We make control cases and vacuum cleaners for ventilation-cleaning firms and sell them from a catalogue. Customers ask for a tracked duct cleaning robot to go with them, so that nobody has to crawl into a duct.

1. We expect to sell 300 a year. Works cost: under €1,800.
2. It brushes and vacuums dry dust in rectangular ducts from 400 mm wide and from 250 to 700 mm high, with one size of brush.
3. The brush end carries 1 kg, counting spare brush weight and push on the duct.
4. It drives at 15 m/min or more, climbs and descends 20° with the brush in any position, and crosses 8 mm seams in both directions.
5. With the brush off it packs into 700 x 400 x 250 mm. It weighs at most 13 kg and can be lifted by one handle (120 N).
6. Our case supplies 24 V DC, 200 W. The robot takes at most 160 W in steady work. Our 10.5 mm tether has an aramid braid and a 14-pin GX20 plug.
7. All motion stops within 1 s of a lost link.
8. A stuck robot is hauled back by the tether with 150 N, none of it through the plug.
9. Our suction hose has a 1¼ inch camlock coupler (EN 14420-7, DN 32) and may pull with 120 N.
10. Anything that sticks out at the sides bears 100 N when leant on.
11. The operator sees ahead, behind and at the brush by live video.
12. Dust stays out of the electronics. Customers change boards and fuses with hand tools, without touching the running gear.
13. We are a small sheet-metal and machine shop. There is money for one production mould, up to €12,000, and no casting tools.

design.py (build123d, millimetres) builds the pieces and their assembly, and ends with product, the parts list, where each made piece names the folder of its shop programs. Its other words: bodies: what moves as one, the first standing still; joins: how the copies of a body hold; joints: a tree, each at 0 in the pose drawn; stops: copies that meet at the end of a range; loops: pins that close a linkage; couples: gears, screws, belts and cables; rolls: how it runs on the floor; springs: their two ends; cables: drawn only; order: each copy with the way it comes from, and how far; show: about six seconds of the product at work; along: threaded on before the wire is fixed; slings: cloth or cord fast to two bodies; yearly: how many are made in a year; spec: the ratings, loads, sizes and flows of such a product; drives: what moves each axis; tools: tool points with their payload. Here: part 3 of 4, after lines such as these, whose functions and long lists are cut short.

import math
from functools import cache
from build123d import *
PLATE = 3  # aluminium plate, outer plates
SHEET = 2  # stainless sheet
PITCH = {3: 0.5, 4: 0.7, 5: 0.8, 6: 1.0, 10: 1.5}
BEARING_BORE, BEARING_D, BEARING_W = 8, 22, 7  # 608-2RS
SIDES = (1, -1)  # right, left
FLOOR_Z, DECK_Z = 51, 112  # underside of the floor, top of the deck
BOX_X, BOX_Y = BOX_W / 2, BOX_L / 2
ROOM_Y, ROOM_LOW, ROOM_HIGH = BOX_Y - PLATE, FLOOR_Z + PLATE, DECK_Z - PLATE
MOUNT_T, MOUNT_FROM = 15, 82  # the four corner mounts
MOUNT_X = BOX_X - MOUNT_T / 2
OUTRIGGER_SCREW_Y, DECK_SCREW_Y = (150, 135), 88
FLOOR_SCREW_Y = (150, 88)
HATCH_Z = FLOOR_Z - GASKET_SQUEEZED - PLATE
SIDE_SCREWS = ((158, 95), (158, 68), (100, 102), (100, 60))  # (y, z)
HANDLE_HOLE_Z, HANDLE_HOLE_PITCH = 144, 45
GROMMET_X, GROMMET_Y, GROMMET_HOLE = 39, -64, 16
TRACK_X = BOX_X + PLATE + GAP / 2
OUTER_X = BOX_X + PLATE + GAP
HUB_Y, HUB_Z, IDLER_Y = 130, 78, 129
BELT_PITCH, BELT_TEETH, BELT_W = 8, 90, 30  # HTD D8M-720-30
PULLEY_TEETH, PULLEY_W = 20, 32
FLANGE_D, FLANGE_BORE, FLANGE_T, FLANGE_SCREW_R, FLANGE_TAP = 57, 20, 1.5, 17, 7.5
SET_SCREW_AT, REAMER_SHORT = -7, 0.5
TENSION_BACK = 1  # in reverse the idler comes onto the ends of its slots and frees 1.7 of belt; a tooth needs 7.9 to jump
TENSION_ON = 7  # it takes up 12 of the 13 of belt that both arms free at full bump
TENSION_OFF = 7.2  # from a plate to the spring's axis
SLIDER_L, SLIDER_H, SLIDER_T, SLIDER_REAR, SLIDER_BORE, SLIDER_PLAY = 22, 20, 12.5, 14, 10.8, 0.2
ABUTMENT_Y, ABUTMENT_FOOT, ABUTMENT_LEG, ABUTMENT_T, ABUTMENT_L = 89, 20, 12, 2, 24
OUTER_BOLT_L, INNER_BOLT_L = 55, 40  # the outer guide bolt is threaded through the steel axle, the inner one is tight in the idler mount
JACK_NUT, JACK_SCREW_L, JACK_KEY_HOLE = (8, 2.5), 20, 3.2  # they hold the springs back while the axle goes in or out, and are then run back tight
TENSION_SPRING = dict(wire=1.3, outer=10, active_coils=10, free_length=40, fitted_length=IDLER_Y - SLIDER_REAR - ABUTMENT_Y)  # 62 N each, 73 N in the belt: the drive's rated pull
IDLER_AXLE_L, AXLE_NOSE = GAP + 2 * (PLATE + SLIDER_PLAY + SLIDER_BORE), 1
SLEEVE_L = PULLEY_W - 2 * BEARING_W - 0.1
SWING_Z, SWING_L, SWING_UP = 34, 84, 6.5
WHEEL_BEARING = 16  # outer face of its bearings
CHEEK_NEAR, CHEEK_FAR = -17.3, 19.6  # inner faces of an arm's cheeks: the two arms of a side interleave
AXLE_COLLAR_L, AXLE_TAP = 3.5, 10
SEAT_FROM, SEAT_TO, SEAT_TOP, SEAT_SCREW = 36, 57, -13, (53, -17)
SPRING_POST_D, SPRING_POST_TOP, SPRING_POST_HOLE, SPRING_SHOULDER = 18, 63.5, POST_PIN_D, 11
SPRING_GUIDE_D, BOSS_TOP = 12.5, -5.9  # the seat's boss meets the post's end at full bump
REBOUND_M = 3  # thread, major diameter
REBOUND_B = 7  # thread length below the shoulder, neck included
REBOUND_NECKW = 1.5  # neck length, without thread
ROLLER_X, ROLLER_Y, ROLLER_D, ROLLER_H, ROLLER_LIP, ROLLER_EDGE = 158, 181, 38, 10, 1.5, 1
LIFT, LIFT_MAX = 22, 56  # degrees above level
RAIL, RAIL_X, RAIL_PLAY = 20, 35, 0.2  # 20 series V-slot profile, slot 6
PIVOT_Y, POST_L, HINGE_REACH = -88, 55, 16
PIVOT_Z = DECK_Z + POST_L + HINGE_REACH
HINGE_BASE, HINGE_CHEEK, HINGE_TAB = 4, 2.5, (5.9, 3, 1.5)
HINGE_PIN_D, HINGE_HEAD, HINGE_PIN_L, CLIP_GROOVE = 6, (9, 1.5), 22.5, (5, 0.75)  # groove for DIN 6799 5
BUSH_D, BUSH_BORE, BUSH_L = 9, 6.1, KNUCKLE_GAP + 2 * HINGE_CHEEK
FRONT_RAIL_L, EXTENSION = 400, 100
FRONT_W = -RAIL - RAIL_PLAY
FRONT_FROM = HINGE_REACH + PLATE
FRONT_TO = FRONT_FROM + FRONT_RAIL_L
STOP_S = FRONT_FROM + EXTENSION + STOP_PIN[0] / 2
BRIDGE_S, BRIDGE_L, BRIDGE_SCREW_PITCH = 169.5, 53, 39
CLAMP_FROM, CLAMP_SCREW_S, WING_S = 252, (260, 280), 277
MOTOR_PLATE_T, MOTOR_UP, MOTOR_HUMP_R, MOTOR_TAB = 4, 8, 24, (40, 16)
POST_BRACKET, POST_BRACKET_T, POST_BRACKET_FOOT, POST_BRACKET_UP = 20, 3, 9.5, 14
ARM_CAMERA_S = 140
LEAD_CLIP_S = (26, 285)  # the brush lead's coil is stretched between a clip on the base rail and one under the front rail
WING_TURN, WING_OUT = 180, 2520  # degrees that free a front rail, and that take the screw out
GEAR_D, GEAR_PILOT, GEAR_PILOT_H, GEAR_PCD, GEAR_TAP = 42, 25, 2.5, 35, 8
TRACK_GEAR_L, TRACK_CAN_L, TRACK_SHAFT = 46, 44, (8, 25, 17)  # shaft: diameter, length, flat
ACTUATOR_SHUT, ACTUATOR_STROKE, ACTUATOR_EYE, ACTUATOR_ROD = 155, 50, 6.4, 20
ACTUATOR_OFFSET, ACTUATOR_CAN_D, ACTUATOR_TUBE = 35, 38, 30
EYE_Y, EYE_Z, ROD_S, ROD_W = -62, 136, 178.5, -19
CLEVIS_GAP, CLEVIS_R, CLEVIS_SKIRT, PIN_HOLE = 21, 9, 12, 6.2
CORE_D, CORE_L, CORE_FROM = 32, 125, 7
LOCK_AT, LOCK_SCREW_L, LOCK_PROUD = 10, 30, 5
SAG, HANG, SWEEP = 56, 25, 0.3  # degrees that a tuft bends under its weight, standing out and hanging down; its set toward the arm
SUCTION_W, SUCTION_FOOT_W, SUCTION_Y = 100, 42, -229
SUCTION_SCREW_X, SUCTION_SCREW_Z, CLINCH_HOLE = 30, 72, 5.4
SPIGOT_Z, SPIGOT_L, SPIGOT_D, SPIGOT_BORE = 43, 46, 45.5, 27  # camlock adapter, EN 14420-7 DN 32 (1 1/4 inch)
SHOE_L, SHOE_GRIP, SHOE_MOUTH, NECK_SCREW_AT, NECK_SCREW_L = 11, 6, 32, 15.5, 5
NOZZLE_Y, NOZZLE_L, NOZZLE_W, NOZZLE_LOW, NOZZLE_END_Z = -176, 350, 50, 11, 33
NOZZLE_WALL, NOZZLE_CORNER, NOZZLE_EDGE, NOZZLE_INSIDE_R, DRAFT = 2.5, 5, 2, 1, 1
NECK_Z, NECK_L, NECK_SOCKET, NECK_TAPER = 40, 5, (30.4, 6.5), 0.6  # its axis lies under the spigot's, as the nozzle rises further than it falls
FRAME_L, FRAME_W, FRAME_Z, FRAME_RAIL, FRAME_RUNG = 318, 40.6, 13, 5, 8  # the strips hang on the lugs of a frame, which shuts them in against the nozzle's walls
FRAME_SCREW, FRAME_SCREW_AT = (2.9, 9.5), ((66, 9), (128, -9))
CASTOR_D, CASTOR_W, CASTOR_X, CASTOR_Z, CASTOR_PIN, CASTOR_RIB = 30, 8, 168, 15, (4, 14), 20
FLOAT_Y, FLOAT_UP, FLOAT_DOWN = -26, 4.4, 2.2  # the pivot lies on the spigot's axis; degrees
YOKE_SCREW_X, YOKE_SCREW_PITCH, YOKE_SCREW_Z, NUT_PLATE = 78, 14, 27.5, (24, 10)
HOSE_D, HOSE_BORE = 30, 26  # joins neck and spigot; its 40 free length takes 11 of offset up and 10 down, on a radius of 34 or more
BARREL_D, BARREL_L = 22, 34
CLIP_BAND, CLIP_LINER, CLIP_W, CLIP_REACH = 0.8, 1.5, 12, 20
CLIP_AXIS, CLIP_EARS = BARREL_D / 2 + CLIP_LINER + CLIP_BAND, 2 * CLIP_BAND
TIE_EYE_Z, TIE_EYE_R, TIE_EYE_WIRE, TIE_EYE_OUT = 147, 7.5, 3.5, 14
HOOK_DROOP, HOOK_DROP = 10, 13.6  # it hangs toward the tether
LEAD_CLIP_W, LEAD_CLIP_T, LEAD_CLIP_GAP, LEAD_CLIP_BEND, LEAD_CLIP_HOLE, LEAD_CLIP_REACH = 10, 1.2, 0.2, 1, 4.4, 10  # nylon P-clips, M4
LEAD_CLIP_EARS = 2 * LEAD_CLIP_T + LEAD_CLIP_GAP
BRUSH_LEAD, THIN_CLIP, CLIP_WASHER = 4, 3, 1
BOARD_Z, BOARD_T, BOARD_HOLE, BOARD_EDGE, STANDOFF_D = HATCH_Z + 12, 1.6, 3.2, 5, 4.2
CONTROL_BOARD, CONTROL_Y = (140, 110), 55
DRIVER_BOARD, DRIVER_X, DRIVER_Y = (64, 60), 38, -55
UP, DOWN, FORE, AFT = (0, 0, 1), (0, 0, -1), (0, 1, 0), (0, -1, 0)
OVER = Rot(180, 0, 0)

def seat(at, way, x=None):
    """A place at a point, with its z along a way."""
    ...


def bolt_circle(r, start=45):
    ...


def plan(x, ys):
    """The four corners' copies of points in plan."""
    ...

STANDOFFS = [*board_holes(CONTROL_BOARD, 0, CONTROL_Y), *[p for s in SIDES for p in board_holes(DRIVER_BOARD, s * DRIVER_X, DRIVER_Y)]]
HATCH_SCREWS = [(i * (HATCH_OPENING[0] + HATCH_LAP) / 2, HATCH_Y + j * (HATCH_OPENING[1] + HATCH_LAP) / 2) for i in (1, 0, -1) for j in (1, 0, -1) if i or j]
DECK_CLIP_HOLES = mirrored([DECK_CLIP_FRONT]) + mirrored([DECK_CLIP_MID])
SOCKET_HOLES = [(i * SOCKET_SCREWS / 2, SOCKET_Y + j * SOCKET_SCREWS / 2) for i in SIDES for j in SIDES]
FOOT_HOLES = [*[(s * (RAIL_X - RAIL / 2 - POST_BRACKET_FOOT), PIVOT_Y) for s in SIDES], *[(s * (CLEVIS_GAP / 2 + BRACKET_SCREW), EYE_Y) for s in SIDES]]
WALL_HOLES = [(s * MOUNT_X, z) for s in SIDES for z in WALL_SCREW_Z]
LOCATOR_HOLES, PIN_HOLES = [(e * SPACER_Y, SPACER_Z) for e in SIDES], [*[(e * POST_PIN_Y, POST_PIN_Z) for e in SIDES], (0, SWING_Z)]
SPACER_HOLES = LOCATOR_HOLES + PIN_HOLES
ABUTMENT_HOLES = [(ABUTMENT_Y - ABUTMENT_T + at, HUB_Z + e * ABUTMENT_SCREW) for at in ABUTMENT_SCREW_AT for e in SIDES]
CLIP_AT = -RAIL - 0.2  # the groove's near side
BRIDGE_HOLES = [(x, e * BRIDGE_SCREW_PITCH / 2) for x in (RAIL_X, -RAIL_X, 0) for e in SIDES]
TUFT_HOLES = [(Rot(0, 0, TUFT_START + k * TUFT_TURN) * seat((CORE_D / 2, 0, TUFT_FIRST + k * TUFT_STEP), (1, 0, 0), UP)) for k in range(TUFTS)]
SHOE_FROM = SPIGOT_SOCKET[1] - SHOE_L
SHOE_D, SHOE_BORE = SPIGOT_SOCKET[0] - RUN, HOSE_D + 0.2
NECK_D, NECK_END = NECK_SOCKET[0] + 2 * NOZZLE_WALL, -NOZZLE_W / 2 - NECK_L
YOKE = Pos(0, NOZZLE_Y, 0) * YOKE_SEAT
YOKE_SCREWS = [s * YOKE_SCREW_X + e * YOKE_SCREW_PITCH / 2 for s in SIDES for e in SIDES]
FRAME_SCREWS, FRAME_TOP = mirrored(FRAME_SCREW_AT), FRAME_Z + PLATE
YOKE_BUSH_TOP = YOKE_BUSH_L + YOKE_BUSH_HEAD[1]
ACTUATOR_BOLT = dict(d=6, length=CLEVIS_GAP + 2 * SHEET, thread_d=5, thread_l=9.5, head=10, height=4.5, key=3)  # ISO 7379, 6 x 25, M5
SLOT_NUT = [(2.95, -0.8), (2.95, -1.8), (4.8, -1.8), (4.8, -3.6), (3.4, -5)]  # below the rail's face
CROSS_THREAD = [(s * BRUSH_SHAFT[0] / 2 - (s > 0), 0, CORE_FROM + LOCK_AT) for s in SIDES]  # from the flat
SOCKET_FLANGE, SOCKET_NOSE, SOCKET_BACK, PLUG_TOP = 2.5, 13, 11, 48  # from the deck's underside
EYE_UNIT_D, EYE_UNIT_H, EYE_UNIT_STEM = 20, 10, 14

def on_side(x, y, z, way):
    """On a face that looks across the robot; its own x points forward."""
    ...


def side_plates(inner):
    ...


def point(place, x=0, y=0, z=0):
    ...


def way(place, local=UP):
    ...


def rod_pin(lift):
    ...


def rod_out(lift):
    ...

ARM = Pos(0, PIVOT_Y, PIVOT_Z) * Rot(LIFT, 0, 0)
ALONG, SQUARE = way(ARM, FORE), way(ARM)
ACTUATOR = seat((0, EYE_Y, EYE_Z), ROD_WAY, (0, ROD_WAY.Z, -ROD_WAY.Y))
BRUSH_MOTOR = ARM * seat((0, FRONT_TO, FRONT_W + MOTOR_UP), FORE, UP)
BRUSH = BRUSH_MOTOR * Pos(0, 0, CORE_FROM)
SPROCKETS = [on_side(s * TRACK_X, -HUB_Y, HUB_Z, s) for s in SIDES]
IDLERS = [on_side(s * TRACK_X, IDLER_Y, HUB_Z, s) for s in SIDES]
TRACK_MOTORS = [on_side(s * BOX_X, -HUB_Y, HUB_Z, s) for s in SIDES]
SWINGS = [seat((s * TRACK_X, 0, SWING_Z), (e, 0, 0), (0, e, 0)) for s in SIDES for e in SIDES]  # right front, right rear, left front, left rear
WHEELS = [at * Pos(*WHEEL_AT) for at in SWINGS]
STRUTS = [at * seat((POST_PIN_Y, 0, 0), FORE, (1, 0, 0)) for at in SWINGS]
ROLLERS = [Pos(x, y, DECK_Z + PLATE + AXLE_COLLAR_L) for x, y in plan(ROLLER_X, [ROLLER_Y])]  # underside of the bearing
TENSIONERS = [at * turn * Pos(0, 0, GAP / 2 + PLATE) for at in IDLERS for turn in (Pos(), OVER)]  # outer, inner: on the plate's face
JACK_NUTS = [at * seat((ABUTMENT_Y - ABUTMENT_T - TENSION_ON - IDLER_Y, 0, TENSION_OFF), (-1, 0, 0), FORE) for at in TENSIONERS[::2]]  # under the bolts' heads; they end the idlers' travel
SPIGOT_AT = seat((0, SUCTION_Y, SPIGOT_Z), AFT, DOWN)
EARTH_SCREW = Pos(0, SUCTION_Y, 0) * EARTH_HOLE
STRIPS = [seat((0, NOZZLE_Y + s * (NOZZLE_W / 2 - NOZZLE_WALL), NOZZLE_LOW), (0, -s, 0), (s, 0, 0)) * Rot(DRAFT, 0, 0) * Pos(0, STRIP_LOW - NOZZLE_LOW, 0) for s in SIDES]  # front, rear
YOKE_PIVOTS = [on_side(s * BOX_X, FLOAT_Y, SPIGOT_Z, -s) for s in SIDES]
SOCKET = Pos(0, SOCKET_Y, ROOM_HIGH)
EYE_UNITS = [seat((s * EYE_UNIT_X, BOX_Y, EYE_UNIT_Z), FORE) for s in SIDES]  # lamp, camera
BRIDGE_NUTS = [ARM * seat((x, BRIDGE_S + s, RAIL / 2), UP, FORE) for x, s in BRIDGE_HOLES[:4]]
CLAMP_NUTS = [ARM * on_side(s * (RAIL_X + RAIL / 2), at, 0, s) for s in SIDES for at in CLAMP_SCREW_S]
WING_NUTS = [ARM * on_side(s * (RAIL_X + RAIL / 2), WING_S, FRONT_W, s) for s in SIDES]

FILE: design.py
POST_NUTS = [seat((s * (RAIL_X - RAIL / 2), PIVOT_Y, DECK_Z + POST_BRACKET_UP), (-s, 0, 0), UP) for s in SIDES]
CAMERA_NUT = ARM * on_side(RAIL_X + RAIL / 2, ARM_CAMERA_S, 0, 1)
LEAD_NUTS = [ARM * on_side(-RAIL_X - RAIL / 2, LEAD_CLIP_S[0], 0, -1), ARM * seat((-RAIL_X, LEAD_CLIP_S[1], FRONT_W - RAIL / 2), DOWN, FORE)]
ARM_CLIPS = [at * Rot(0, 0, -90) * Pos(-LEAD_CLIP_REACH, 0, CLIP_WASHER) for at in LEAD_NUTS]  # aft, fore
DECK_CLIPS = [seat((*at, ROOM_HIGH), DOWN, to) * Pos(-LEAD_CLIP_REACH, 0, 0) for at, to in zip(DECK_CLIP_HOLES, (FORE, FORE, (-1, 0, 0), (1, 0, 0)))]  # front lamp, front camera, arm camera, brush
TIE_EYE = seat((-RAIL_X, PIVOT_Y - RAIL / 2, TIE_EYE_Z), AFT, UP)
FORKS = [Pos(s * RAIL_X, PIVOT_Y, DECK_Z + POST_L) for s in SIDES]
KNUCKLES = [ARM * seat((s * RAIL_X, HINGE_REACH, 0), AFT, (-1, 0, 0)) for s in SIDES]
HINGE_PINS = [seat((s * (RAIL_X + RAIL / 2), PIVOT_Y, PIVOT_Z), (s, 0, 0), DOWN) for s in SIDES]
PINS = [seat((-CLEVIS_GAP / 2 - SHEET, at.Y, at.Z), (-1, 0, 0), FORE) for at in (Vector(0, EYE_Y, EYE_Z), rod_pin(LIFT))]
CLIPS = [*[seat((-BOX_X, e * HANDLE_HOLE_PITCH, HANDLE_HOLE_Z + CLIP_REACH), (1, 0, 0), DOWN) for e in (-1, 1)],
         ARM * seat((RAIL_X + RAIL / 2 + CLIP_WASHER, ARM_CAMERA_S, -CLIP_REACH), (1, 0, 0), UP)]  # rear camera, lamp, arm camera
BARRELS = [at * seat((0, 0, CLIP_AXIS), look, (1, 0, 0)) for at, look in zip(CLIPS, (AFT, FORE, AFT))]
CAMERAS = [BARRELS[0], BARRELS[2]]
HOOK = seat(point(TIE_EYE, -HOOK_DROP, 0, TIE_EYE_OUT), FORE, (-1, 0, 0)) * Rot(0, 0, -HOOK_DROOP)
FERRULE = seat((-90, -124, 122), (-4, -4, -1), (1, -1, 0))
CABLE_GRIP = seat((-138, -325, 100), (-1, -1, -4), (0, 4, -1))
BOARDS = [Pos(0, CONTROL_Y, BOARD_Z), *[Pos(s * DRIVER_X, DRIVER_Y, BOARD_Z) for s in SIDES]]


def tuft_places(hanging):
    """Each tuft is turned in its hole so that it sags toward the floor."""
    places = []
    for hole in TUFT_HOLES:
        out = Vector(way(BRUSH * hole))
        if (out.Z < -0.75) == hanging:
            sag = Vector(DOWN) - Vector(ALONG) * SWEEP
            places.append(seat((BRUSH * hole).position, out, sag - out * out.dot(sag)))
    return places


PLACES = {
    "Deck": [Pos(0, 0, ROOM_HIGH)],
    "Floor plate": [Pos(0, 0, FLOOR_Z)],
    "Rear wall": [Plane.XZ.offset(ROOM_Y).location],
    "Front wall": [Plane.XZ.offset(-BOX_Y).location],
    "Side plate": side_plates(BOX_X),
    "Motor mount": [seat((x, 0, 0), (-1, 0, 0), AFT) for x in (BOX_X, MOUNT_T - BOX_X)],
    "Idler mount": [on_side(BOX_X - MOUNT_T, 0, 0, 1)],
    "Left idler mount": [seat((MOUNT_T - BOX_X, 0, 0), (-1, 0, 0), AFT)],
    "Side screw": [on_side(s * (BOX_X + PLATE), e * y, z, s) for s in SIDES for e in SIDES for y, z in SIDE_SCREWS],
    "Floor screw": [seat((x, y, FLOOR_Z), DOWN) for x, y in plan(MOUNT_X, FLOOR_SCREW_Y)],
    "Wall screw": [seat((x, e * BOX_Y, z), (0, e, 0)) for e in (-1, 1) for x, z in WALL_HOLES],
    "Deck screw": [Pos(x, y, DECK_Z) for x, y in plan(MOUNT_X, [DECK_SCREW_Y])],
    "Hatch standoff": [seat((x, y, ROOM_LOW), DOWN) for x, y in HATCH_SCREWS],
    "Hatch": [Pos(0, 0, HATCH_Z)],
    "Hatch gasket": [Pos(0, 0, HATCH_Z + PLATE)],
    "Hatch screw": [seat((x, y, HATCH_Z), DOWN) for x, y in HATCH_SCREWS],
    "Standoff": [Pos(x, y, HATCH_Z) for x, y in STANDOFFS],
    "Control board": BOARDS[:1],
    "Track driver": BOARDS[1:],
    "Board screw": [Pos(x, y, BOARD_Z + BOARD_T) for x, y in STANDOFFS],
    "Tether socket": [SOCKET],
    "Tether plug": [SOCKET],
    "Socket screw": [Pos(x, y, DECK_Z) for x, y in SOCKET_HOLES],
    "Socket nut": [seat((x, y, ROOM_HIGH - SOCKET_FLANGE), DOWN) for x, y in SOCKET_HOLES],
    "Grommet": [Pos(s * GROMMET_X, GROMMET_Y, DECK_Z) for s in SIDES],
    "Track gearbox": TRACK_MOTORS,
    "Track motor": TRACK_MOTORS,
    "Track motor shaft": TRACK_MOTORS,
    "Gearbox screw": [at * Pos(x, y, PLATE) for at in TRACK_MOTORS for x, y in bolt_circle(GEAR_PCD / 2)],
    "Felt ring": [at * Pos(0, 0, GEAR_PILOT_H) for at in TRACK_MOTORS],
    "Sprocket": SPROCKETS,
    "Idler": IDLERS,
    "Pulley flange": [at * turn * Pos(0, 0, PULLEY_W / 2) for at in SPROCKETS + IDLERS for turn in (Pos(), OVER)],
    "Flange screw": [at * turn * Pos(x, y, PULLEY_W / 2 + FLANGE_T) for at in SPROCKETS + IDLERS for turn in (Pos(), OVER) for x, y in bolt_circle(FLANGE_SCREW_R)],
    "Sprocket set screw": [at * seat((TRACK_SHAFT[0] / 2 - 1 + 16, 0, SET_SCREW_AT), (1, 0, 0)) for at in SPROCKETS],
    "Stub axle": [at * Pos(0, 0, PULLEY_W / 2) for at in SPROCKETS],
    "Idler axle": [at * Pos(0, 0, -IDLER_AXLE_L / 2) for at in IDLERS],
    "Idler collar": [at * turn * Pos(0, 0, PULLEY_W / 2) for at in IDLERS for turn in (Pos(), OVER)],
    "Idler sleeve": [at * Pos(0, 0, -SLEEVE_L / 2) for at in IDLERS],
    "Slider": [at * Pos(0, 0, SLIDER_PLAY) for at in TENSIONERS],
    "Tension spring": [at * seat((-SLIDER_REAR, 0, TENSION_OFF), (-1, 0, 0)) for at in TENSIONERS],
    "Outer guide bolt": [at * Pos(0, 0, JACK_NUT[1]) for at in JACK_NUTS],
    "Jack nut": JACK_NUTS,
    "Inner guide bolt": [seat((s * (BOX_X - TENSION_OFF), MOUNT_FROM, HUB_Z), AFT) for s in SIDES],
    "Jack screw": [seat((s * (BOX_X - TENSION_OFF), ROOM_Y, HUB_Z), FORE) for s in SIDES],
    "Spring abutment": [seat((s * (OUTER_X + PLATE), ABUTMENT_Y - ABUTMENT_T, HUB_Z), (0, 0, -s), FORE) for s in SIDES],
    "Abutment screw": [on_side(s * (OUTER_X + PLATE + ABUTMENT_T), y, z, s) for s in SIDES for y, z in ABUTMENT_HOLES],
    "Outer plate": side_plates(OUTER_X),
    "Plate spacer": [on_side(s * (BOX_X + PLATE), y, z, s) for s in SIDES for y, z in LOCATOR_HOLES],
    "Strut spacer": [on_side(s * (BOX_X + PLATE), y, z, s) for s in SIDES for y, z in PIN_HOLES[:2]],
    "Spacer screw": [on_side(s * BOX_X, y, z, -s) for s in SIDES for y, z in SPACER_HOLES],
    "Outer plate screw": [on_side(s * (OUTER_X + PLATE), y, z, s) for s in SIDES for y, z in SPACER_HOLES],
    "Track": [on_side(s * TRACK_X - BELT_W / 2, 0, 0, 1) for s in SIDES],
    "Pivot pin": [on_side(s * (BOX_X + PLATE), 0, SWING_Z, s) for s in SIDES],

    "Swing cheek": [at * Pos(0, 0, z) for at in SWINGS for z in (CHEEK_NEAR - SHEET, CHEEK_FAR)],
    "Spring seat": [at * Rot(-90, 0, 0) for at in SWINGS],
    "Seat screw": [at * Pos(*SEAT_SCREW, z) * turn for at in SWINGS for z, turn in ((CHEEK_NEAR - SHEET, OVER), (CHEEK_FAR + SHEET, Pos()))],
    "Spring post": STRUTS,
    "Road spring": [at * Pos(0, 0, SEAT_TOP) for at in STRUTS],
    "Rebound screw": [at * Pos(0, 0, BOSS_TOP) for at in STRUTS],
    "Road wheel": WHEELS,
    "Wheel axle": WHEELS,
    "Axle collar": [*[at * Pos(0, 0, CHEEK_FAR - AXLE_COLLAR_L) for at in WHEELS], *[at * Pos(0, 0, -AXLE_COLLAR_L) for at in ROLLERS]],
    "Axle screw": [at * Pos(0, 0, z) * turn for at in WHEELS for z, turn in ((CHEEK_NEAR - SHEET, OVER), (CHEEK_FAR + SHEET, Pos()))],
    "Bearing": [*[at * Pos(0, 0, PULLEY_W / 2 - BEARING_W) for at in SPROCKETS], *[at * turn * Pos(0, 0, PULLEY_W / 2 - BEARING_W) for at in IDLERS for turn in (Pos(), OVER)],
                *[at * turn * Pos(0, 0, WHEEL_BEARING - BEARING_W) for at in WHEELS for turn in (Pos(), OVER)], *ROLLERS],
    "Outrigger": [seat((s * ROLLER_X, e * ROLLER_Y, DECK_Z + PLATE * (s != e)), (0, 0, s * e), (s, 0, 0)) for s in SIDES for e in SIDES],
    "Outrigger screw": [Pos(x, y, DECK_Z + PLATE) for x, y in plan(MOUNT_X, OUTRIGGER_SCREW_Y)],
    "Guide roller": [at * Pos(0, 0, -ROLLER_LIP) for at in ROLLERS],
    "Roller stud": [at * Pos(0, 0, BEARING_W) for at in ROLLERS],
    "Roller screw": [at * Pos(0, 0, -AXLE_COLLAR_L - PLATE) * OVER for at in ROLLERS],
    "Post": [Pos(s * RAIL_X, PIVOT_Y, DECK_Z) for s in SIDES],
    "Post screw": [seat((s * RAIL_X, PIVOT_Y, ROOM_HIGH), DOWN) for s in SIDES],
    "Post bracket": [seat((s * (RAIL_X - RAIL / 2), PIVOT_Y, DECK_Z), (0, s, 0), (-s, 0, 0)) for s in SIDES],
    "Post bracket screw": [at * Pos(0, 0, POST_BRACKET_T) for at in POST_NUTS],
    "Foot screw": [Pos(x, y, DECK_Z + t) for (x, y), t in zip(FOOT_HOLES, (POST_BRACKET_T, POST_BRACKET_T, SHEET, SHEET))],
    "Foot nut": [seat((x, y, ROOM_HIGH), DOWN) for x, y in FOOT_HOLES],
    "Actuator bracket": [seat((s * CLEVIS_GAP / 2, EYE_Y, DECK_Z), UP, (s, 0, 0)) for s in SIDES],
    "Hinge fork": FORKS,
    "Hinge knuckle": KNUCKLES,
    "Fork screw": [at * Pos(0, 0, HINGE_BASE) for at in FORKS],
    "Knuckle screw": [at * Pos(0, 0, HINGE_BASE) for at in KNUCKLES],
    "Hinge bush": [at * Pos(0, 0, -(RAIL + BUSH_L) / 2) for at in HINGE_PINS],
    "Hinge pin": HINGE_PINS,
    "Hinge clip": [at * Pos(0, 0, CLIP_AT - CLIP_GROOVE[1] + 0.025) for at in HINGE_PINS],
    "Base rail": [ARM * seat((s * RAIL_X, HINGE_REACH, 0), FORE, (1, 0, 0)) for s in SIDES],
    "Front rail": [ARM * seat((s * RAIL_X, FRONT_FROM, FRONT_W), FORE, (1, 0, 0)) for s in SIDES],
    "Rail key": [ARM * seat((s * RAIL_X, FRONT_FROM, FRONT_W), AFT, (1, 0, 0)) for s in SIDES],
    "Rail end screw": [ARM * seat((s * RAIL_X, HINGE_REACH, FRONT_W), AFT) for s in SIDES],
    "Slot nut M5": [*BRIDGE_NUTS, *CLAMP_NUTS, CAMERA_NUT, TIE_EYE],
    "Slot nut M4": [*WING_NUTS, *POST_NUTS, *LEAD_NUTS],
    "Stop pin": [ARM * Pos(s * RAIL_X, STOP_S, -RAIL / 2) for s in SIDES],
    "Rail screw": [*[at * Pos(0, 0, PLATE) for at in BRIDGE_NUTS + CLAMP_NUTS], CAMERA_NUT * Pos(0, 0, CLIP_WASHER + CLIP_EARS)],
    "Clamp plate": [ARM * at for at in side_plates(RAIL_X + RAIL / 2)],
    "Wing screw": [at * Pos(0, 0, PLATE) for at in WING_NUTS],
    "Bridge": [ARM * Pos(0, BRIDGE_S, RAIL / 2)],
    "Rod clevis": [ARM * Pos(0, BRIDGE_S, RAIL / 2) * Rot(0, 180, 0)],
    "Clevis screw": [ARM * Pos(0, BRIDGE_S + s, RAIL / 2 + PLATE) for _, s in BRIDGE_HOLES[4:]],
    "Lock nut M5": [*[ARM * Pos(0, BRIDGE_S + s, RAIL / 2 - SHEET) * OVER for _, s in BRIDGE_HOLES[4:]], *[at * Pos(CLIP_REACH, 0, CLIP_EARS) * Rot(0, 0, 30) for at in CLIPS[:2]]],
    "Actuator housing": [ACTUATOR],
    "Actuator cap": [ACTUATOR],
    "Actuator gland": [ACTUATOR],
    "Actuator motor": [ACTUATOR * Pos(-ACTUATOR_OFFSET, 0, 0)],
    "Actuator rod": [ACTUATOR * Pos(0, 0, rod_out(LIFT))],
    "Actuator bolt": PINS,
    "Actuator nut": [at * Pos(0, 0, -CLEVIS_GAP - 2 * SHEET) * OVER for at in PINS],
    "Motor plate": [ARM * seat((0, FRONT_TO, FRONT_W), FORE, (-1, 0, 0))],
    "Motor plate screw": [ARM * seat((s * RAIL_X, FRONT_TO + MOTOR_PLATE_T, FRONT_W), FORE) for s in SIDES],
    "Brush motor screw": [BRUSH_MOTOR * Pos(x, y, MOTOR_PLATE_T) for x, y in bolt_circle(GEAR_PCD / 2)],
    "Brush gear flange": [BRUSH_MOTOR],
    "Brush gearbox": [BRUSH_MOTOR],
    "Brush motor": [BRUSH_MOTOR],
    "Brush motor shaft": [BRUSH_MOTOR],
    "Brush core": [BRUSH],
    "Brush lock screw": [BRUSH * seat((CORE_D / 2 + LOCK_PROUD, 0, LOCK_AT), (1, 0, 0))],
    "Bristle tuft": tuft_places(False),
    "Hanging bristle tuft": tuft_places(True),
    "Box hood": [Pos(0, SUCTION_Y, 0)],
    "Box trough": [Pos(0, SUCTION_Y, 0)],
    "Hose spigot": [SPIGOT_AT],
    "Clinch nut": [*[seat((s * SUCTION_SCREW_X, -BOX_Y - SHEET, SUCTION_SCREW_Z), AFT) for s in SIDES], *[on_side(s * (BOX_X + PLATE), FLOAT_Y, SPIGOT_Z, s) for s in SIDES]],
    "Box screw": [seat((s * SUCTION_SCREW_X, -ROOM_Y, SUCTION_SCREW_Z), FORE) for s in SIDES],
    "Earth screw": [EARTH_SCREW],
    "Earth nut": [EARTH_SCREW * Pos(0, 0, -SHEET) * OVER],
    "Neck screw": [SPIGOT_AT * seat((SHOE_D / 2 + NECK_SCREW_L, 0, NECK_SCREW_AT), (1, 0, 0))],
    "Port shoe": [SPIGOT_AT * Pos(0, 0, SHOE_FROM)],
    "Nozzle hose": [seat((0, NOZZLE_Y + NECK_END, NECK_Z), AFT, UP)],
    "Floor nozzle": [Pos(0, NOZZLE_Y, 0)],
    "Front strip": STRIPS[:1],
    "Nozzle strip": STRIPS[1:],
    "Strip frame": [Pos(0, NOZZLE_Y, FRAME_Z)],
    "Frame screw": [seat((x, NOZZLE_Y + y, FRAME_Z), DOWN) for x, y in FRAME_SCREWS],
    "Nozzle yoke": [YOKE],
    "Nut plate": [YOKE * seat((s * YOKE_SCREW_X, -NOZZLE_WALL, 0), AFT, (1, 0, 0)) for s in SIDES],
    "Yoke screw": [YOKE * seat((x, PLATE, 0), FORE) for x in YOKE_SCREWS],
    "Yoke bush": YOKE_PIVOTS,
    "Yoke pivot screw": [at * Pos(0, 0, YOKE_BUSH_TOP) for at in YOKE_PIVOTS],
    "Nozzle wheel": [on_side(s * (CASTOR_X - CASTOR_W / 2), NOZZLE_Y, CASTOR_Z, s) for s in SIDES],
    "Nozzle pin": [on_side(s * (NOZZLE_L / 2 - CASTOR_PIN[1]), NOZZLE_Y, CASTOR_Z, s) for s in SIDES],
    "P-clip band": CLIPS,
    "P-clip liner": [at * seat((0, 0, CLIP_AXIS), AFT, (1, 0, 0)) for at in CLIPS],
    "P-clip screw": [at * Pos(CLIP_REACH, 0, -PLATE) * OVER for at in CLIPS[:2]],
    "P-clip washer": [CAMERA_NUT, *LEAD_NUTS],
    "Brush lead clip": [*ARM_CLIPS, DECK_CLIPS[3]],
    "Thin lead clip": DECK_CLIPS[:3],
    "Arm clip screw": [at * Pos(LEAD_CLIP_REACH, 0, LEAD_CLIP_EARS) for at in ARM_CLIPS],
    "Deck clip screw": [Pos(x, y, DECK_Z) for x, y in DECK_CLIP_HOLES],
    "Deck clip nut": [at * Pos(LEAD_CLIP_REACH, 0, LEAD_CLIP_EARS) for at in DECK_CLIPS],
    "Camera": CAMERAS,
    "Camera LED ring": [at * Pos(0, 0, BARREL_L / 2 - 1.5) for at in CAMERAS],
    "Camera lens": [at * Pos(0, 0, BARREL_L / 2 - 1.5) for at in CAMERAS],
    "Deck lamp": [BARRELS[1]],
    "Deck lamp lens": [BARRELS[1] * Pos(0, 0, BARREL_L / 2 - 1.5)],
    "Front lamp": EYE_UNITS[:1],
    "Front lamp lens": [EYE_UNITS[0] * Pos(0, 0, EYE_UNIT_H - 1.5)],
    "Front camera": EYE_UNITS[1:],
    "Front camera lens": [EYE_UNITS[1] * Pos(0, 0, EYE_UNIT_H - 1.5)],
    "Stem nut": [at * Pos(0, 0, -PLATE) * OVER for at in EYE_UNITS],
    "Tie eye": [TIE_EYE],
    "Snap hook": [HOOK],
    "Hook gate": [HOOK],
    "Ferrule": [FERRULE],
    "Cable grip": [CABLE_GRIP],
}
PLACES["Bearing inner ring"] = PLACES["Bearing outer ring"] = PLACES.pop("Bearing")


def made(name, material, finish, **more):
    return {name: {"folder": name.lower().replace(" ", "_"), "material": material, "finish": finish, **more}}


def bought(name, what, finish=None, material=None, grams=None, **more):
    given = {"finish": finish, "material": material, "grams": grams}
    return {name: {"bought": what, **{k: v for k, v in given.items() if v}, **more}}


def thread(d, start, end, male=False, pitch=None):
    return {"male": male, "d": d, "pitch": pitch or PITCH[d], "from": list(start), "to": list(end)}


def shoulder_thread(length, thread_d, thread_l, **_):
    return [thread(thread_d, (0, 0, -length), (0, 0, -length - thread_l), True)]


def copies(name, *numbers):
    """Names of a piece's copies: all of them, or those numbered."""
    return [f"{name}-{n}" for n in numbers or range(1, len(PLACES[name]) + 1)]


def share(name, k, each, skip=0):
    """The copies of a piece that belong to the k-th of several like units."""
    return copies(name, *range(skip + k * each + 1, skip + (k + 1) * each + 1))


def place_of(copy):
    name, _, number = copy.rpartition("-")
    return PLACES[name][int(number) - 1]


ALU, SHEET_ALU, STAINLESS, TURNING, ACETAL = "aluminium 6061-T6", "aluminium 5052-H32", "stainless steel 304", "stainless steel 303", "acetal (POM)"
BLACK, BRIGHT, STEEL, WHITE = "#1c1b1a anodised aluminium", "aluminium", "stainless steel", "#efece4 plastic"
TRACK_DRIVE = "brushless planetary gear motor 42 mm, 24 V 36 W, 36:1, 110 rpm, 1.8 N m, Hall sensors"
BRUSH_DRIVE = "planetary gear motor ZGX42, 24 V 72 W, 19.2:1, 297 rpm, 1.5 N m, shaft cross-tapped M5"
LIFT_DRIVE = f"electric linear actuator XTL 24 V 2 A, 1000 N, 12 mm/s, stroke {ACTUATOR_STROKE}, with end switches"
CAMERA, LAMP = "bullet camera 22 mm, 1080p, 12 V 2 W, with LED ring", "spot lamp 22 mm, LED, 12 V 2 W"
FRONT_CAMERA, FRONT_LAMP = "panel camera 20 mm, 1080p, 12 V 1 W", "panel lamp 20 mm, LED, 12 V 2 W"
P_CLIP, TUFT = "P-clip 22 mm, band 12 wide, long ears, rubber-lined steel, M5", "tuft of black nylon brush filament, 250 long"
GEAR_THREADS = [thread(4, (x, y, 0), (x, y, -GEAR_TAP)) for x, y in bolt_circle(GEAR_PCD / 2)]
STEM_THREAD = [thread(10, (0, 0, 0), (0, 0, -EYE_UNIT_STEM), True)]
SCREWS = {"Side screw": (4, 10), "Floor screw": (4, 10), "Wall screw": (4, 10), "Deck screw": (4, 10), "Board screw": (3, 6), "Socket screw": (3, 10), "Gearbox screw": (4, 10), "Flange screw": (3, 8),
          "Abutment screw": (3, 5), "Spacer screw": (6, 12), "Seat screw": (4, 10), "Axle screw": (5, 10), "Outrigger screw": (4, 12), "Roller screw": (5, 12), "Post screw": (5, 12),
          "Post bracket screw": (4, 8), "Foot screw": (4, 12), "Fork screw": (5, 16), "Rail end screw": (5, 12), "Rail screw": (5, 8), "Clevis screw": (5, 12), "Brush lock screw": (5, LOCK_SCREW_L), "Box screw": (4, 8),
          "Yoke screw": (4, 10), "Yoke pivot screw": (4, 12), "P-clip screw": (5, 12), "Hatch screw": (4, 8), "Deck clip screw": (4, 12)}  # stainless button heads
COLLARED_SCREWS = {"Outer plate screw": (6, 12), "Motor plate screw": (5, 12), "Brush motor screw": (4, 10), "Arm clip screw": (4, 8)}
CAP_SCREWS = {"Knuckle screw": (5, 16), "Earth screw": (3, 8)}
GUIDE_BOLTS = {"Outer guide bolt": (5, OUTER_BOLT_L), "Inner guide bolt": (5, INNER_BOLT_L)}

PIECES = {}
for entry in [
    *[made(name, SHEET_ALU, BLACK) for name in ("Deck", "Floor plate", "Hatch", "Front wall", "Side plate", "Bridge", "Clamp plate", "Motor plate", "Nozzle yoke", "Strip frame")],
    *[made(name, ALU, BRIGHT) for name in ("Idler mount", "Left idler mount", "Plate spacer", "Strut spacer", "Sprocket", "Idler", "Idler collar", "Idler sleeve", "Axle collar", "Spring abutment", "Spring seat", "Spring post", "Post bracket", "Hinge fork", "Hinge knuckle", "Port shoe")],
    *[made(name, "aluminium 6063-T6", BLACK) for name in ("Post", "Base rail", "Front rail")],
    *[made(name, STAINLESS, STEEL) for name in ("Pulley flange", "Swing cheek", "Rail key", "Actuator bracket", "Rod clevis", "Box hood", "Box trough", "Hose spigot", "Nut plate")],
    *[made(name, TURNING, STEEL) for name in ("Stub axle", "Idler axle", "Wheel axle", "Roller stud", "Hinge pin")],
    *[made(name, ACETAL, WHITE) for name in ("Slider", "Road wheel", "Guide roller", "Hinge bush")],
    *[made(name, "phosphor bronze", "bronze") for name in ("Pivot pin", "Yoke bush")],
    *[made(name, "FR4", "green") for name in ("Control board", "Track driver")],
    *[made(name, STAINLESS, "#1c1b1a paint") for name in ("Outer plate", "Rear wall")],  # the rear wall bears the suction box and the hose's pull
    made("Motor mount", "mild steel S235", "zinc steel"),  # steel at the tail and aluminium at the nose, against the arm's overhang
    made("Outrigger", "aluminium 7075-T6", BRIGHT),
    made("Tension spring", "spring steel", "#1d3a8a paint"),
    made("Road spring", "spring steel", "zinc steel"),
    made("Felt ring", "felt", "grey felt"),
    made("Brush core", "PA6", "#e2e0d8 plastic"),
    made("Floor nozzle", "ABS", "#181817 plastic"),
    made("Hatch gasket", "foam", "black foam"),
    *[made(name, "rubber EPDM", "black rubber") for name in ("Front strip", "Nozzle strip")],
    made("Nozzle wheel", ACETAL, "black plastic"),
    *[bought(name, f"ISO7380 M{d}x{length}", STEEL) for name, (d, length) in SCREWS.items()],
    *[bought(name, f"ISO4762 M{d}x{length}", STEEL) for name, (d, length) in CAP_SCREWS.items()],
    *[bought(name, f"button head screw with collar M{d} x {length}, ISO 7380-2, stainless A2", STEEL, "stainless steel", grams, threads=[thread(d, (0, 0, 0), (0, 0, -length), True)])
      for (name, (d, length)), grams in zip(COLLARED_SCREWS.items(), (4.3, 3, 1.6, 1.4))],
    *[bought(name, f"socket cap screw M{d} x {length}, fully threaded, stainless A2", STEEL, "stainless steel", grams, threads=[thread(d, (0, 0, 0), (0, 0, -length), True)])
      for (name, (d, length)), grams in zip(GUIDE_BOLTS.items(), (8.5, 6.7))],
    bought("Jack nut", "ISO4035 M5", STEEL),
    bought("Jack screw", f"ISO4026 M5x{JACK_SCREW_L}", STEEL),
    bought("Frame screw", "TAPPING {}x{}".format(*FRAME_SCREW), STEEL),
    bought("Sprocket set screw", "ISO4026 M5x16"),
    bought("Neck screw", f"ISO4026 M5x{NECK_SCREW_L}", STEEL),
    bought("Stop pin", "ISO2338 4x14"),
    *[bought(name, "ISO10511 M3", STEEL) for name in ("Socket nut", "Earth nut")],
    *[bought(name, "ISO10511 M4", STEEL) for name in ("Foot nut", "Deck clip nut")],
    bought("Lock nut M5", "ISO7040 M5", STEEL),
    bought("Actuator nut", "ISO7040 M5", STEEL),
    bought("Actuator bolt", "shoulder screw 6 x 25, M5, ISO 7379, 12.9, zinc flake", "zinc steel", "alloy steel 42CrMo4", 9, threads=shoulder_thread(**ACTUATOR_BOLT)),
    bought("Rebound screw", "shoulder screw 4 x 10, M3, 12.9", "blackened steel", "alloy steel 12.9", 2.1, threads=[thread(REBOUND_M, (0, 0, -REBOUND_NECKW), (0, 0, -REBOUND_B), True)]),
    bought("Stem nut", "ISO4035 M10"),
    bought("Clinch nut", "CLINCH M4", STEEL),  # the hardened stainless kind, for 304 sheet
    bought("Standoff", "STANDOFF M3x12"),
    bought("Hatch standoff", "STANDOFF M4x5"),
    bought("P-clip washer", "ISO7089 M5"),
    bought("Hinge clip", "DIN6799 5"),
    bought("Nozzle pin", "ISO2338 4x14", STEEL),
    bought("Bearing inner ring", "BEARING 608", STEEL),
    bought("Bearing outer ring", "BEARING 608", STEEL),
    bought("Wing screw", "wing screw M4 x 8, DIN 316, zinc steel", "zinc steel", "mild steel", 3.3, threads=[thread(4, (0, 0, -8), (0, 0, 0), True)]),
    *[bought(f"Slot nut M{d}", f"sliding T-slot nut for 20 profile, slot 6, M{d}", "zinc steel", "mild steel", 2, threads=[thread(d, (0, 0, SLOT_NUT[0][1]), (0, 0, SLOT_NUT[-1][1]))]) for d in (4, 5)],
    bought("Grommet", "rubber grommet for a 16 mm hole, 16 x 12, 3 mm panel", "black rubber", "rubber", 1.5),  # filled with silicone, over a cable tie that takes the leads' pull
    *[bought(name, f"nylon P-clip {d} mm, 10 wide, M4, black", "black plastic", "PA6", 0.55, flexible=True) for name, d in (("Brush lead clip", BRUSH_LEAD), ("Thin lead clip", THIN_CLIP))],
    bought("Nozzle hose", f"antistatic polyurethane suction hose with wire helix, {HOSE_BORE} x {HOSE_D}, bend radius 26, 58 long", "black rubber", "TPU", 11, flexible=True),
    bought("Track", "double-sided timing belt HTD D8M-720-30", "#201e1c rubber", "rubber", 150),
    bought("Track gearbox", TRACK_DRIVE, "steel", "steel", 320, threads=GEAR_THREADS),
    bought("Track motor", TRACK_DRIVE, "black paint", "steel", 260),
    bought("Track motor shaft", TRACK_DRIVE, "steel", "steel C45", 12),
    bought("Brush gear flange", BRUSH_DRIVE, BRIGHT, "aluminium", 45, threads=GEAR_THREADS),
    bought("Brush gearbox", BRUSH_DRIVE, "blackened steel", "steel", 200),
    bought("Brush motor", BRUSH_DRIVE, "#c4c4c2 paint", "steel", 460),
    bought("Brush motor shaft", BRUSH_DRIVE, "steel", "steel C45", 21, threads=[thread(5, *CROSS_THREAD)]),
    bought("Actuator housing", LIFT_DRIVE, BRIGHT, "aluminium and zinc", 390),
    bought("Actuator cap", LIFT_DRIVE, "black plastic", "PA6", 6),
    bought("Actuator gland", LIFT_DRIVE, "#e6e0d0 plastic", "PA6", 0.4),
    bought("Actuator motor", LIFT_DRIVE, "#d4d4d2 paint", "steel", 270),
    bought("Actuator rod", LIFT_DRIVE, "chrome", "stainless steel", 150),
    bought("Bristle tuft", TUFT, "#0c0c0c plastic", "PA6", 9, flexible=True),
    bought("Hanging bristle tuft", TUFT, "#0c0c0c plastic", "PA6", 9, flexible=True),
    bought("Tether socket", "GX20-14 flange socket, 14 pins, 5 A a pin", "nickel", "zinc alloy", 24, threads=[thread(20, (0, 0, 0), (0, 0, SOCKET_NOSE), True, 1)]),
    bought("Tether plug", "GX20-14 cable plug, 14 contacts, 5 A a contact", "nickel", "zinc alloy", 42, threads=[thread(20, (0, 0, 5.5), (0, 0, SOCKET_NOSE), False, 1)]),
    bought("P-clip band", P_CLIP, STEEL, "stainless steel", 8),
    bought("P-clip liner", P_CLIP, "black rubber", "rubber", 2.3),
    bought("Camera", CAMERA, BLACK, "aluminium", 28),
    bought("Camera LED ring", CAMERA, "#f4f4ff plastic", "PC", 0.5),
    bought("Camera lens", CAMERA, "#30304a glass", "glass", 0.2),
    bought("Deck lamp", LAMP, BLACK, "aluminium", 26),
    bought("Deck lamp lens", LAMP, "#f0f0b0 plastic", "PC", 0.6),
    bought("Front lamp", FRONT_LAMP, BLACK, "aluminium", 10, threads=STEM_THREAD),
    bought("Front lamp lens", FRONT_LAMP, "#f0f0b0 plastic", "PC", 0.4),
    bought("Front camera", FRONT_CAMERA, BLACK, "aluminium", 11, threads=STEM_THREAD),
    bought("Front camera lens", FRONT_CAMERA, "#30304a glass", "glass", 0.7),
    bought("Tie eye", "eye bolt M5, stainless A2, its shank shortened to 5", STEEL, "stainless steel", 7, threads=[thread(5, (0, 0, 0), (0, 0, -5), True)]),
    *[bought(name, "snap hook DIN 5299 C 60 x 5, stainless", STEEL, "stainless steel", grams) for name, grams in (("Snap hook", 16), ("Hook gate", 4))],
    bought("Ferrule", "wire rope ferrule 2.5 mm, aluminium", BRIGHT, "aluminium", 2),
    bought("Cable grip", "swaged cable grip for a 10.5 mm tether with aramid braid and 2.5 mm wire rope, stainless, 1 kN, under black heat-shrink", "#2a2a2a rubber", "stainless steel", 7),
]:
    PIECES.update(entry)

# ================================================================ Bodies and joints
HANDS = ("right", "left")
CORNERS = [f"{hand} {end}" for hand in HANDS for end in ("front", "rear")]
SPROCKET_BEARINGS, IDLER_BEARINGS, WHEEL_BEARINGS, ROLLER_BEARINGS = 0, 2, 6, 14  # where each kind starts among the bearings


def rings(kind, k, each, skip):
    return share(f"Bearing {kind} ring", k, each, skip)


def pulley(name, k, n):
    return [f"{name}-{k + 1}", *share("Pulley flange", n, 2), *share("Flange screw", n, 8)]


def hinge(name, on, moves, at, axis, **more):
    return {"name": name, "type": "hinge", "on": on, "moves": moves, "at": list(at), "axis": list(axis), **more}


def slide(name, on, moves, at, axis, travel, **more):
    return {"name": name, "type": "slide", "on": on, "moves": moves, "at": list(at), "axis": list(axis), "range": travel, **more}


def stop(joint, at, *between):
    return {"joint": joint, "at": at, "between": list(between)}


ACROSS = (1, 0, 0)
BODIES = {
    "chassis": ["Deck-1"],
    "arm": [*copies("Base rail"), *copies("Hinge knuckle"), *copies("Knuckle screw"), *copies("Hinge bush"), "Bridge-1", "Rod clevis-1", *copies("Clevis screw"), *copies("Lock nut M5", 1, 2), "Actuator bolt-2", "Actuator nut-2",
            *copies("Clamp plate"), *copies("Slot nut M4", 1, 2, 5), *share("Slot nut M5", 0, 9), *copies("Stop pin"), *copies("Rail screw"),
            *copies("P-clip washer", 1, 2), "P-clip band-3", "P-clip liner-3", "Camera-2", "Camera LED ring-2", "Camera lens-2", "Brush lead clip-1", "Arm clip screw-1"],
    "extension": [*copies("Front rail"), *copies("Rail key"), *copies("Rail end screw"), "Motor plate-1", *copies("Motor plate screw"), *copies("Brush motor screw"), "Brush gear flange-1", "Brush gearbox-1", "Brush motor-1",
                  "Slot nut M4-6", "P-clip washer-3", "Brush lead clip-2", "Arm clip screw-2"],
    "brush": ["Brush core-1", "Brush motor shaft-1", "Brush lock screw-1", *copies("Bristle tuft"), *copies("Hanging bristle tuft")],
    "actuator": ["Actuator housing-1", "Actuator cap-1", "Actuator gland-1", "Actuator motor-1"],
    "actuator rod": ["Actuator rod-1"],
    "nozzle": ["Floor nozzle-1", "Nozzle hose-1", "Front strip-1", "Nozzle strip-1", "Strip frame-1", *copies("Frame screw"), "Nozzle yoke-1", *copies("Nut plate"), *copies("Yoke screw"), *copies("Nozzle pin")],
}
JOINTS = [
    hinge("lift", "chassis", "arm", point(ARM), ACROSS, range=[-LIFT, LIFT_MAX - LIFT]),
    hinge("actuator swing", "chassis", "actuator", point(ACTUATOR), ACROSS),
    slide("lift rod", "actuator", "actuator rod", point(ACTUATOR), way(ACTUATOR), [round(rod_out(a) - rod_out(LIFT), 2) for a in (0, LIFT_MAX)]),
    slide("extension", "arm", "extension", point(ARM, 0, WING_S, FRONT_W), ALONG, [0, EXTENSION], holds_by=["Slot nut M4-1", "Front rail-1"],
          after={f"{hand} wing screw": WING_TURN for hand in HANDS}),
    hinge("brush", "extension", "brush", point(BRUSH), ALONG),
    hinge("nozzle float", "chassis", "nozzle", (0, FLOAT_Y, SPIGOT_Z), (-1, 0, 0), range=[-FLOAT_DOWN, FLOAT_UP], holds_by="load", lifted=True),  # its weight and the suction keep its wheels on the floor; it droops only while the tracks are off that floor
]
STOPS = [stop("extension", 0, "Rail key-1", "Hinge knuckle-1"), stop("extension", EXTENSION, "Rail key-1", "Stop pin-1"),
         stop("nozzle float", -FLOAT_DOWN, "Nozzle yoke-1", "Floor plate-1"), stop("nozzle float", FLOAT_UP, "Floor nozzle-1", "Floor plate-1")]
SPRINGS, COUPLES = [], []
JOINS = [
    *[[copy, "Floor plate-1", "press"] for copy in copies("Hatch standoff")],
    *[[copy, "Hatch-1", "press"] for copy in copies("Standoff")],
    ["Hatch gasket-1", "Hatch-1", "glue"],
    *[[copy, "Deck-1", "snap"] for copy in copies("Grommet")],
    *[[copy, sheet, "press"] for copy, sheet in zip(copies("Clinch nut"), ["Box hood-1"] * 2 + copies("Side plate"))],
    ["Box trough-1", "Box hood-1", "weld"], ["Hose spigot-1", "Box hood-1", "weld"],  # TIG
    *[[copy, "Floor nozzle-1", "glue"] for copy in copies("Nozzle pin")],
    *[["Nozzle hose-1", cuff, "glue"] for cuff in ("Floor nozzle-1", "Port shoe-1")],  # polyurethane adhesive
    *[[copy, "Brush core-1", "glue"] for copy in copies("Bristle tuft") + copies("Hanging bristle tuft")],  # set in epoxy
    *[[f"P-clip liner-{n}", unit, "clamp"] for n, unit in ((1, "Camera-1"), (2, "Deck lamp-1"), (3, "Camera-2"))],
    *[[f"{unit} lens-1", f"{unit}-1", "glue"] for unit in ("Front lamp", "Front camera")],  # as sold
    ["Snap hook-1", "Tie eye-1", "linked"],
]
for k, hand in enumerate(HANDS):
    n = k + 1
    BODIES[f"{hand} sprocket"] = [*pulley("Sprocket", k, k), f"Track motor shaft-{n}", f"Sprocket set screw-{n}", *rings("outer", k, 1, SPROCKET_BEARINGS)]
    BODIES[f"{hand} tensioner"] = [f"Idler axle-{n}", f"Idler sleeve-{n}", *share("Idler collar", k, 2), *share("Slider", k, 2), f"Outer guide bolt-{n}", f"Jack nut-{n}", *rings("inner", k, 2, IDLER_BEARINGS)]
    BODIES[f"{hand} idler"] = [*pulley("Idler", k, k + 2), *rings("outer", k, 2, IDLER_BEARINGS)]
    BODIES[f"{hand} nozzle wheel"] = [f"Nozzle wheel-{n}"]
    BODIES[f"{hand} wing screw"] = [f"Wing screw-{n}"]
    JOINTS += [hinge(f"{hand} track", "chassis", f"{hand} sprocket", point(SPROCKETS[k]), (-1, 0, 0)),
               slide(f"{hand} tension", "chassis", f"{hand} tensioner", point(IDLERS[k]), FORE, [-TENSION_BACK, TENSION_ON],
                     after={f"{hand} {end} swing": SWING_UP for end in ("front", "rear")}),
               hinge(f"{hand} idler", f"{hand} tensioner", f"{hand} idler", point(IDLERS[k]), (-1, 0, 0)),
               hinge(f"{hand} nozzle wheel", "nozzle", f"{hand} nozzle wheel", point(PLACES["Nozzle wheel"][k]), (-1, 0, 0)),
               {**hinge(f"{hand} wing screw", "arm", f"{hand} wing screw", point(WING_NUTS[k]), way(WING_NUTS[k])), "type": "screw", "pitch": PITCH[4], "range": [0, WING_OUT], "comes_out": True}]
    STOPS += [stop(f"{hand} tension", -TENSION_BACK, f"Idler axle-{n}", f"Outer plate-{n}"), stop(f"{hand} tension", TENSION_ON, f"Jack nut-{n}", f"Spring abutment-{n}")]
    SPRINGS += [{"copy": copy, "from": ["chassis", point(place_of(copy), z=TENSION_SPRING["fitted_length"])], "to": [f"{hand} tensioner", point(place_of(copy))]} for copy in share("Tension spring", k, 2)]
    COUPLES += [{"follows": f"{hand} idler", "drive": f"{hand} track", "between": [f"Idler-{n}", f"Sprocket-{n}"], "belt": f"Track-{n}"}]
    JOINS += [[f"Felt ring-{n}", f"Track gearbox-{n}", "glue"], [f"Stub axle-{n}", f"Outer plate-{n}", "press"], [f"Hinge bush-{n}", f"Hinge knuckle-{n}", "press"], [f"Hinge clip-{n}", f"Hinge pin-{n}", "snap"],
              [f"Stop pin-{n}", f"Base rail-{n}", "press"],
              [f"Bearing outer ring-{n}", f"Sprocket-{n}", "press"],
              *[[copy, f"Idler-{n}", "press"] for copy in rings("outer", k, 2, IDLER_BEARINGS)]]
for k, corner in enumerate(CORNERS):
    n, hand = k + 1, HANDS[k // 2]
    BODIES[f"{corner} swing arm"] = [*share("Swing cheek", k, 2), f"Spring seat-{n}", f"Rebound screw-{n}", *share("Seat screw", k, 2), f"Wheel axle-{n}", f"Axle collar-{n}", *share("Axle screw", k, 2), *rings("inner", k, 2, WHEEL_BEARINGS)]
    BODIES[f"{corner} road wheel"] = [f"Road wheel-{n}", *rings("outer", k, 2, WHEEL_BEARINGS)]
    BODIES[f"{corner} roller"] = [f"Guide roller-{n}", *rings("outer", k, 1, ROLLER_BEARINGS)]
    JOINTS += [hinge(f"{corner} swing", "chassis", f"{corner} swing arm", point(SWINGS[k]), way(SWINGS[k]), range=[0, SWING_UP]),
               hinge(f"{corner} wheel", f"{corner} swing arm", f"{corner} road wheel", point(WHEELS[k]), (-1, 0, 0)),
               hinge(f"{corner} roller", "chassis", f"{corner} roller", point(ROLLERS[k]), UP)]
    STOPS += [stop(f"{corner} swing", 0, f"Rebound screw-{n}", f"Spring post-{n}"), stop(f"{corner} swing", SWING_UP, f"Spring seat-{n}", f"Spring post-{n}")]
    SPRINGS += [{"copy": f"Road spring-{n}", "from": ["chassis", point(STRUTS[k], z=SPRING_SHOULDER)], "to": [f"{corner} swing arm", point(STRUTS[k], z=SEAT_TOP)]}]
    COUPLES += [{"follows": f"{corner} wheel", "drive": f"{hand} track", "between": [f"Road wheel-{n}", f"Sprocket-{k // 2 + 1}"], "belt": f"Track-{k // 2 + 1}"}]
    JOINS += [[f"Strut spacer-{n}", f"Spring post-{n}", "glue"],  # retaining compound
              *[[copy, f"Road wheel-{n}", "press"] for copy in rings("outer", k, 2, WHEEL_BEARINGS)],
              [*rings("outer", k, 1, ROLLER_BEARINGS), f"Guide roller-{n}", "snap"], [*rings("inner", k, 1, ROLLER_BEARINGS), f"Roller stud-{n}", "press"]]


# ================================================================ Order of assembly
def first(*names):
    return [{"put": list(names)}]


def put(names, travel, way_in=None):
    """Steps for copies that come from a way, or each along its own axis (backward if travel is negative)."""
    steps = {}
    for copy in [names] if isinstance(names, str) else names:
        steps.setdefault(tuple(way_in or (math.copysign(1, travel) * v + 0 for v in way(place_of(copy)))), []).append(copy)
    return [{"put": together, "from": list(come), "travel": abs(travel)} for come, together in steps.items()]


def group(name, *steps):
    return [{"group": name, "steps": [step for some in steps for step in some]}]


def back(direction):
    return [-v + 0 for v in direction]


def bearings(k, each, skip):
    return [step for pair in zip(rings("inner", k, each, skip), rings("outer", k, each, skip)) for step in put(pair, 12)]


def pulley_steps(name, k, n, each, skip, between=()):
    seated = bearings(k, each, skip)
    return [*first(f"{name}-{k + 1}"), *seated[:1], *between, *seated[1:], *put(share("Pulley flange", n, 2), 10), *put(share("Flange screw", n, 8), 12)]


def wheel_group(k):
    n = k + 1
    return group(f"{CORNERS[k]} wheel", first(f"Road wheel-{n}"), bearings(k, 2, WHEEL_BEARINGS), put(f"Wheel axle-{n}", -45), put(f"Axle collar-{n}", 10))


def strut_group(k):
    n = k + 1
    return group(f"{CORNERS[k]} strut", first(f"Spring seat-{n}"), put(f"Road spring-{n}", 10), put(f"Spring post-{n}", 15),
                 put(f"Rebound screw-{n}", 80), put(f"Strut spacer-{n}", -35))  # the screw's thread catches over the free spring and draws it up


def bogie_group(k):
    near, far = [], []
    for i in (2 * k, 2 * k + 1):
        out = way(SWINGS[i])
        near += [*put(f"Swing cheek-{2 * i + 1}", 12, back(out)), *put(f"@{CORNERS[i]} strut", 50, out), *put(f"@{CORNERS[i]} wheel", 50, out), *put(copies("Seat screw", 2 * i + 1) + copies("Axle screw", 2 * i + 1), 15)]
        far += [*put(f"Swing cheek-{2 * i + 2}", 12, out), *put(copies("Seat screw", 2 * i + 2) + copies("Axle screw", 2 * i + 2), 15)]
    return group(f"{HANDS[k]} bogie", first(f"Pivot pin-{k + 1}"), near, far)

def track_groups(k):
    n, hand, out, outer, inner = k + 1, HANDS[k], (SIDES[k], 0, 0), 2 * k + 1, 2 * k + 2
    idler_mount = ("Idler mount-1", "Left idler mount-1")[k]
    return [
        *wheel_group(2 * k), *wheel_group(2 * k + 1), *strut_group(2 * k), *strut_group(2 * k + 1), *bogie_group(k),
        *group(f"{hand} sprocket", pulley_steps("Sprocket", k, k, 1, SPROCKET_BEARINGS)),
        *group(f"{hand} idler", pulley_steps("Idler", k, k + 2, 2, IDLER_BEARINGS, put(f"Idler sleeve-{n}", -30))),
        *group(f"{hand} outer plate", first(f"Outer plate-{n}"), put(f"Stub axle-{n}", -10)),
        *group(f"{hand} guide bolt", first(f"Outer guide bolt-{n}"), put(f"Jack nut-{n}", -60)),
        *group(f"{hand} tensioner", first(f"Idler axle-{n}"), put(f"Slider-{outer}", 15), put(f"Tension spring-{outer}", 10), put(f"Spring abutment-{n}", 25, AFT),
               put(f"@{hand} guide bolt", 60, AFT)),  # the bolt reaches the axle over the free spring; the jack nut, run down to the abutment, draws that up to its fitted length
        *group(f"{hand} idler mount", first(idler_mount), put([f"Slider-{inner}"], 20, out), put(f"Tension spring-{inner}", 20, out)),  # the cell is long enough for the free spring
        *group(f"{hand} track unit", first(f"Side plate-{n}"), put(f"Clinch nut-{n + 2}", 10), put(f"Motor mount-{n}", 20, back(out)), put(f"@{hand} idler mount", 20, back(out)), put(share("Side screw", k, 2 * len(SIDE_SCREWS)), 15),
               put([f"Track gearbox-{n}", f"Track motor-{n}", f"Track motor shaft-{n}"], -50), put(share("Gearbox screw", k, 4), 15), put(f"Felt ring-{n}", 30),
               put(f"@{hand} sprocket", 30, out), put(f"Sprocket set screw-{n}", 25), put(share("Plate spacer", k, 2), 10), put(f"@{hand} bogie", 55, out), put(share("Spacer screw", k, 5), 15),
               put(f"Inner guide bolt-{n}", 45), put(f"Jack screw-{n}", 25),  # the jack screw pushes the inner slider back to the axle's place and holds it there
               put(f"Idler collar-{inner}", 10, out), put(f"@{hand} idler", 50, out), put(f"Idler collar-{outer}", 10, out),
               [{"put": [f"Track-{n}"], "in_place": "wound"}],  # an endless belt, laid slack over the flanges while the idler has no axle
               put(f"@{hand} outer plate", 20, out), put(share("Outer plate screw", k, 5), 15),
               put(f"@{hand} tensioner", 75, out), put(share("Abutment screw", k, len(ABUTMENT_HOLES)), 10)),  # then jack nut and jack screw are run back, and the springs take up the belt
    ]


def lead_clip_steps():
    return [*put("Slot nut M4-5", 20, back(ALONG)), *put("Slot nut M4-6", 150, ALONG), *put(copies("P-clip washer", 2, 3), 10), *put(copies("Brush lead clip", 1, 2), 10), *put(copies("Arm clip screw"), 12)]


def rail_group(k):
    n, out = k + 1, (SIDES[k], 0, 0)
    nuts = copies("Slot nut M5", *[9][k:], 2 * k + 2, 2 * k + 1, 2 * k + 5, 2 * k + 6)  # from the rear on
    return group(f"{HANDS[k]} rails", first(f"Base rail-{n}"), put(f"Stop pin-{n}", -15), *[put(nut, 200, ALONG) for nut in nuts],
                 put(f"Front rail-{n}", 20, back(SQUARE)), put(f"Slot nut M4-{n}", 160, ALONG), put(f"Rail key-{n}", 10), put(f"Rail end screw-{n}", 15),
                 put(f"Clamp plate-{n}", 10, out), put(share("Rail screw", k, 2, 4) + copies("Wing screw", n), 12),
                 [] if k == 0 else lead_clip_steps(), put(f"Hinge knuckle-{n}", 10), put(f"Knuckle screw-{n}", 35), put(f"Hinge bush-{n}", 20))


def clip_group(n, name, unit):
    return group(name, first(f"P-clip band-{n}", f"P-clip liner-{n}"), put(unit, 35))


ORDER = [
    *track_groups(0), *track_groups(1),
    *group("strips", first("Strip frame-1"), put("Front strip-1", 10, FORE), put("Nozzle strip-1", 10, AFT)),
    *group("nozzle", first("Floor nozzle-1"), put("Nozzle hose-1", 10), put("Port shoe-1", 15), put(copies("Nut plate"), 30, DOWN), put("Nozzle yoke-1", 10, FORE), put(copies("Yoke screw"), 15),
           put(copies("Nozzle wheel"), 30, DOWN), put(copies("Nozzle pin"), 20), put("@strips", 20, DOWN), put(copies("Frame screw"), 15)),
    *group("suction box", first("Box hood-1"), put(copies("Clinch nut", 1, 2), 10), put("Hose spigot-1", 25), put("Box trough-1", 75, DOWN), put("Earth screw-1", 12), put("Earth nut-1", 8)),
    *group("rear end", first("@suction box"), put("@nozzle", 90, FORE), put("Neck screw-1", 15), put("Rear wall-1", 20, FORE), put(copies("Box screw"), 12)),
    *group("hatch", first("Hatch-1"), put(copies("Standoff"), -15), put("Hatch gasket-1", 15), put(["Control board-1", *copies("Track driver")], 30), put(copies("Board screw"), 30)),
    *group("front end", first("Front wall-1"), put(["Front lamp-1", "Front lamp lens-1"], 20), put(["Front camera-1", "Front camera lens-1"], 20), put(copies("Stem nut"), 15)),
    *[step for k, hand in enumerate(HANDS) for step in group(f"{hand} post", first(f"Post-{k + 1}"), put(copies("Slot nut M4", k + 3) + copies("Slot nut M5", 10)[:k], 50, UP), put(f"Post bracket-{k + 1}", 10, (-SIDES[k], 0, 0)),
                                                             put(f"Post bracket screw-{k + 1}", 12), put(f"Hinge fork-{k + 1}", 10), put(f"Fork screw-{k + 1}", 40))],
    *[step for k, corner in enumerate(CORNERS) for step in [
        *group(f"{corner} roller", first(f"Guide roller-{k + 1}"), bearings(k, 1, ROLLER_BEARINGS), put(f"Roller stud-{k + 1}", 15), put(f"Axle collar-{k + 5}", -10)),
        *group(f"{corner} outrigger", first(f"Outrigger-{k + 1}"), put(f"@{corner} roller", 10, UP), put(f"Roller screw-{k + 1}", 15))]],
    *clip_group(1, "rear camera", ["Camera-1", "Camera LED ring-1", "Camera lens-1"]), *clip_group(2, "deck lamp", ["Deck lamp-1", "Deck lamp lens-1"]),
    *clip_group(3, "arm camera", ["Camera-2", "Camera LED ring-2", "Camera lens-2"]),
    *rail_group(0), *rail_group(1),
    *group("bridge", first("Bridge-1"), put("Rod clevis-1", 10), put(copies("Clevis screw"), 15), put(copies("Lock nut M5", 1, 2), 40),
           put(["Actuator housing-1", "Actuator cap-1", "Actuator gland-1", "Actuator motor-1", "Actuator rod-1"], -60), put("Actuator bolt-2", 40), put("Actuator nut-2", 15)),
    *group("brush drive", first("Motor plate-1"), put(["Brush gear flange-1", "Brush gearbox-1", "Brush motor-1", "Brush motor shaft-1"], -35), put(copies("Brush motor screw"), 15)),
    *group("arm", first("@bridge"), put("@right rails", 40, ACROSS), put("@left rails", 40, back(ACROSS)), put(copies("Rail screw", 1, 2, 3, 4), 12), put("@brush drive", 125, ALONG), put(copies("Motor plate screw"), 15),
           put("P-clip washer-1", 10), put("@arm camera", 20, ACROSS), put("Rail screw-9", 30)),
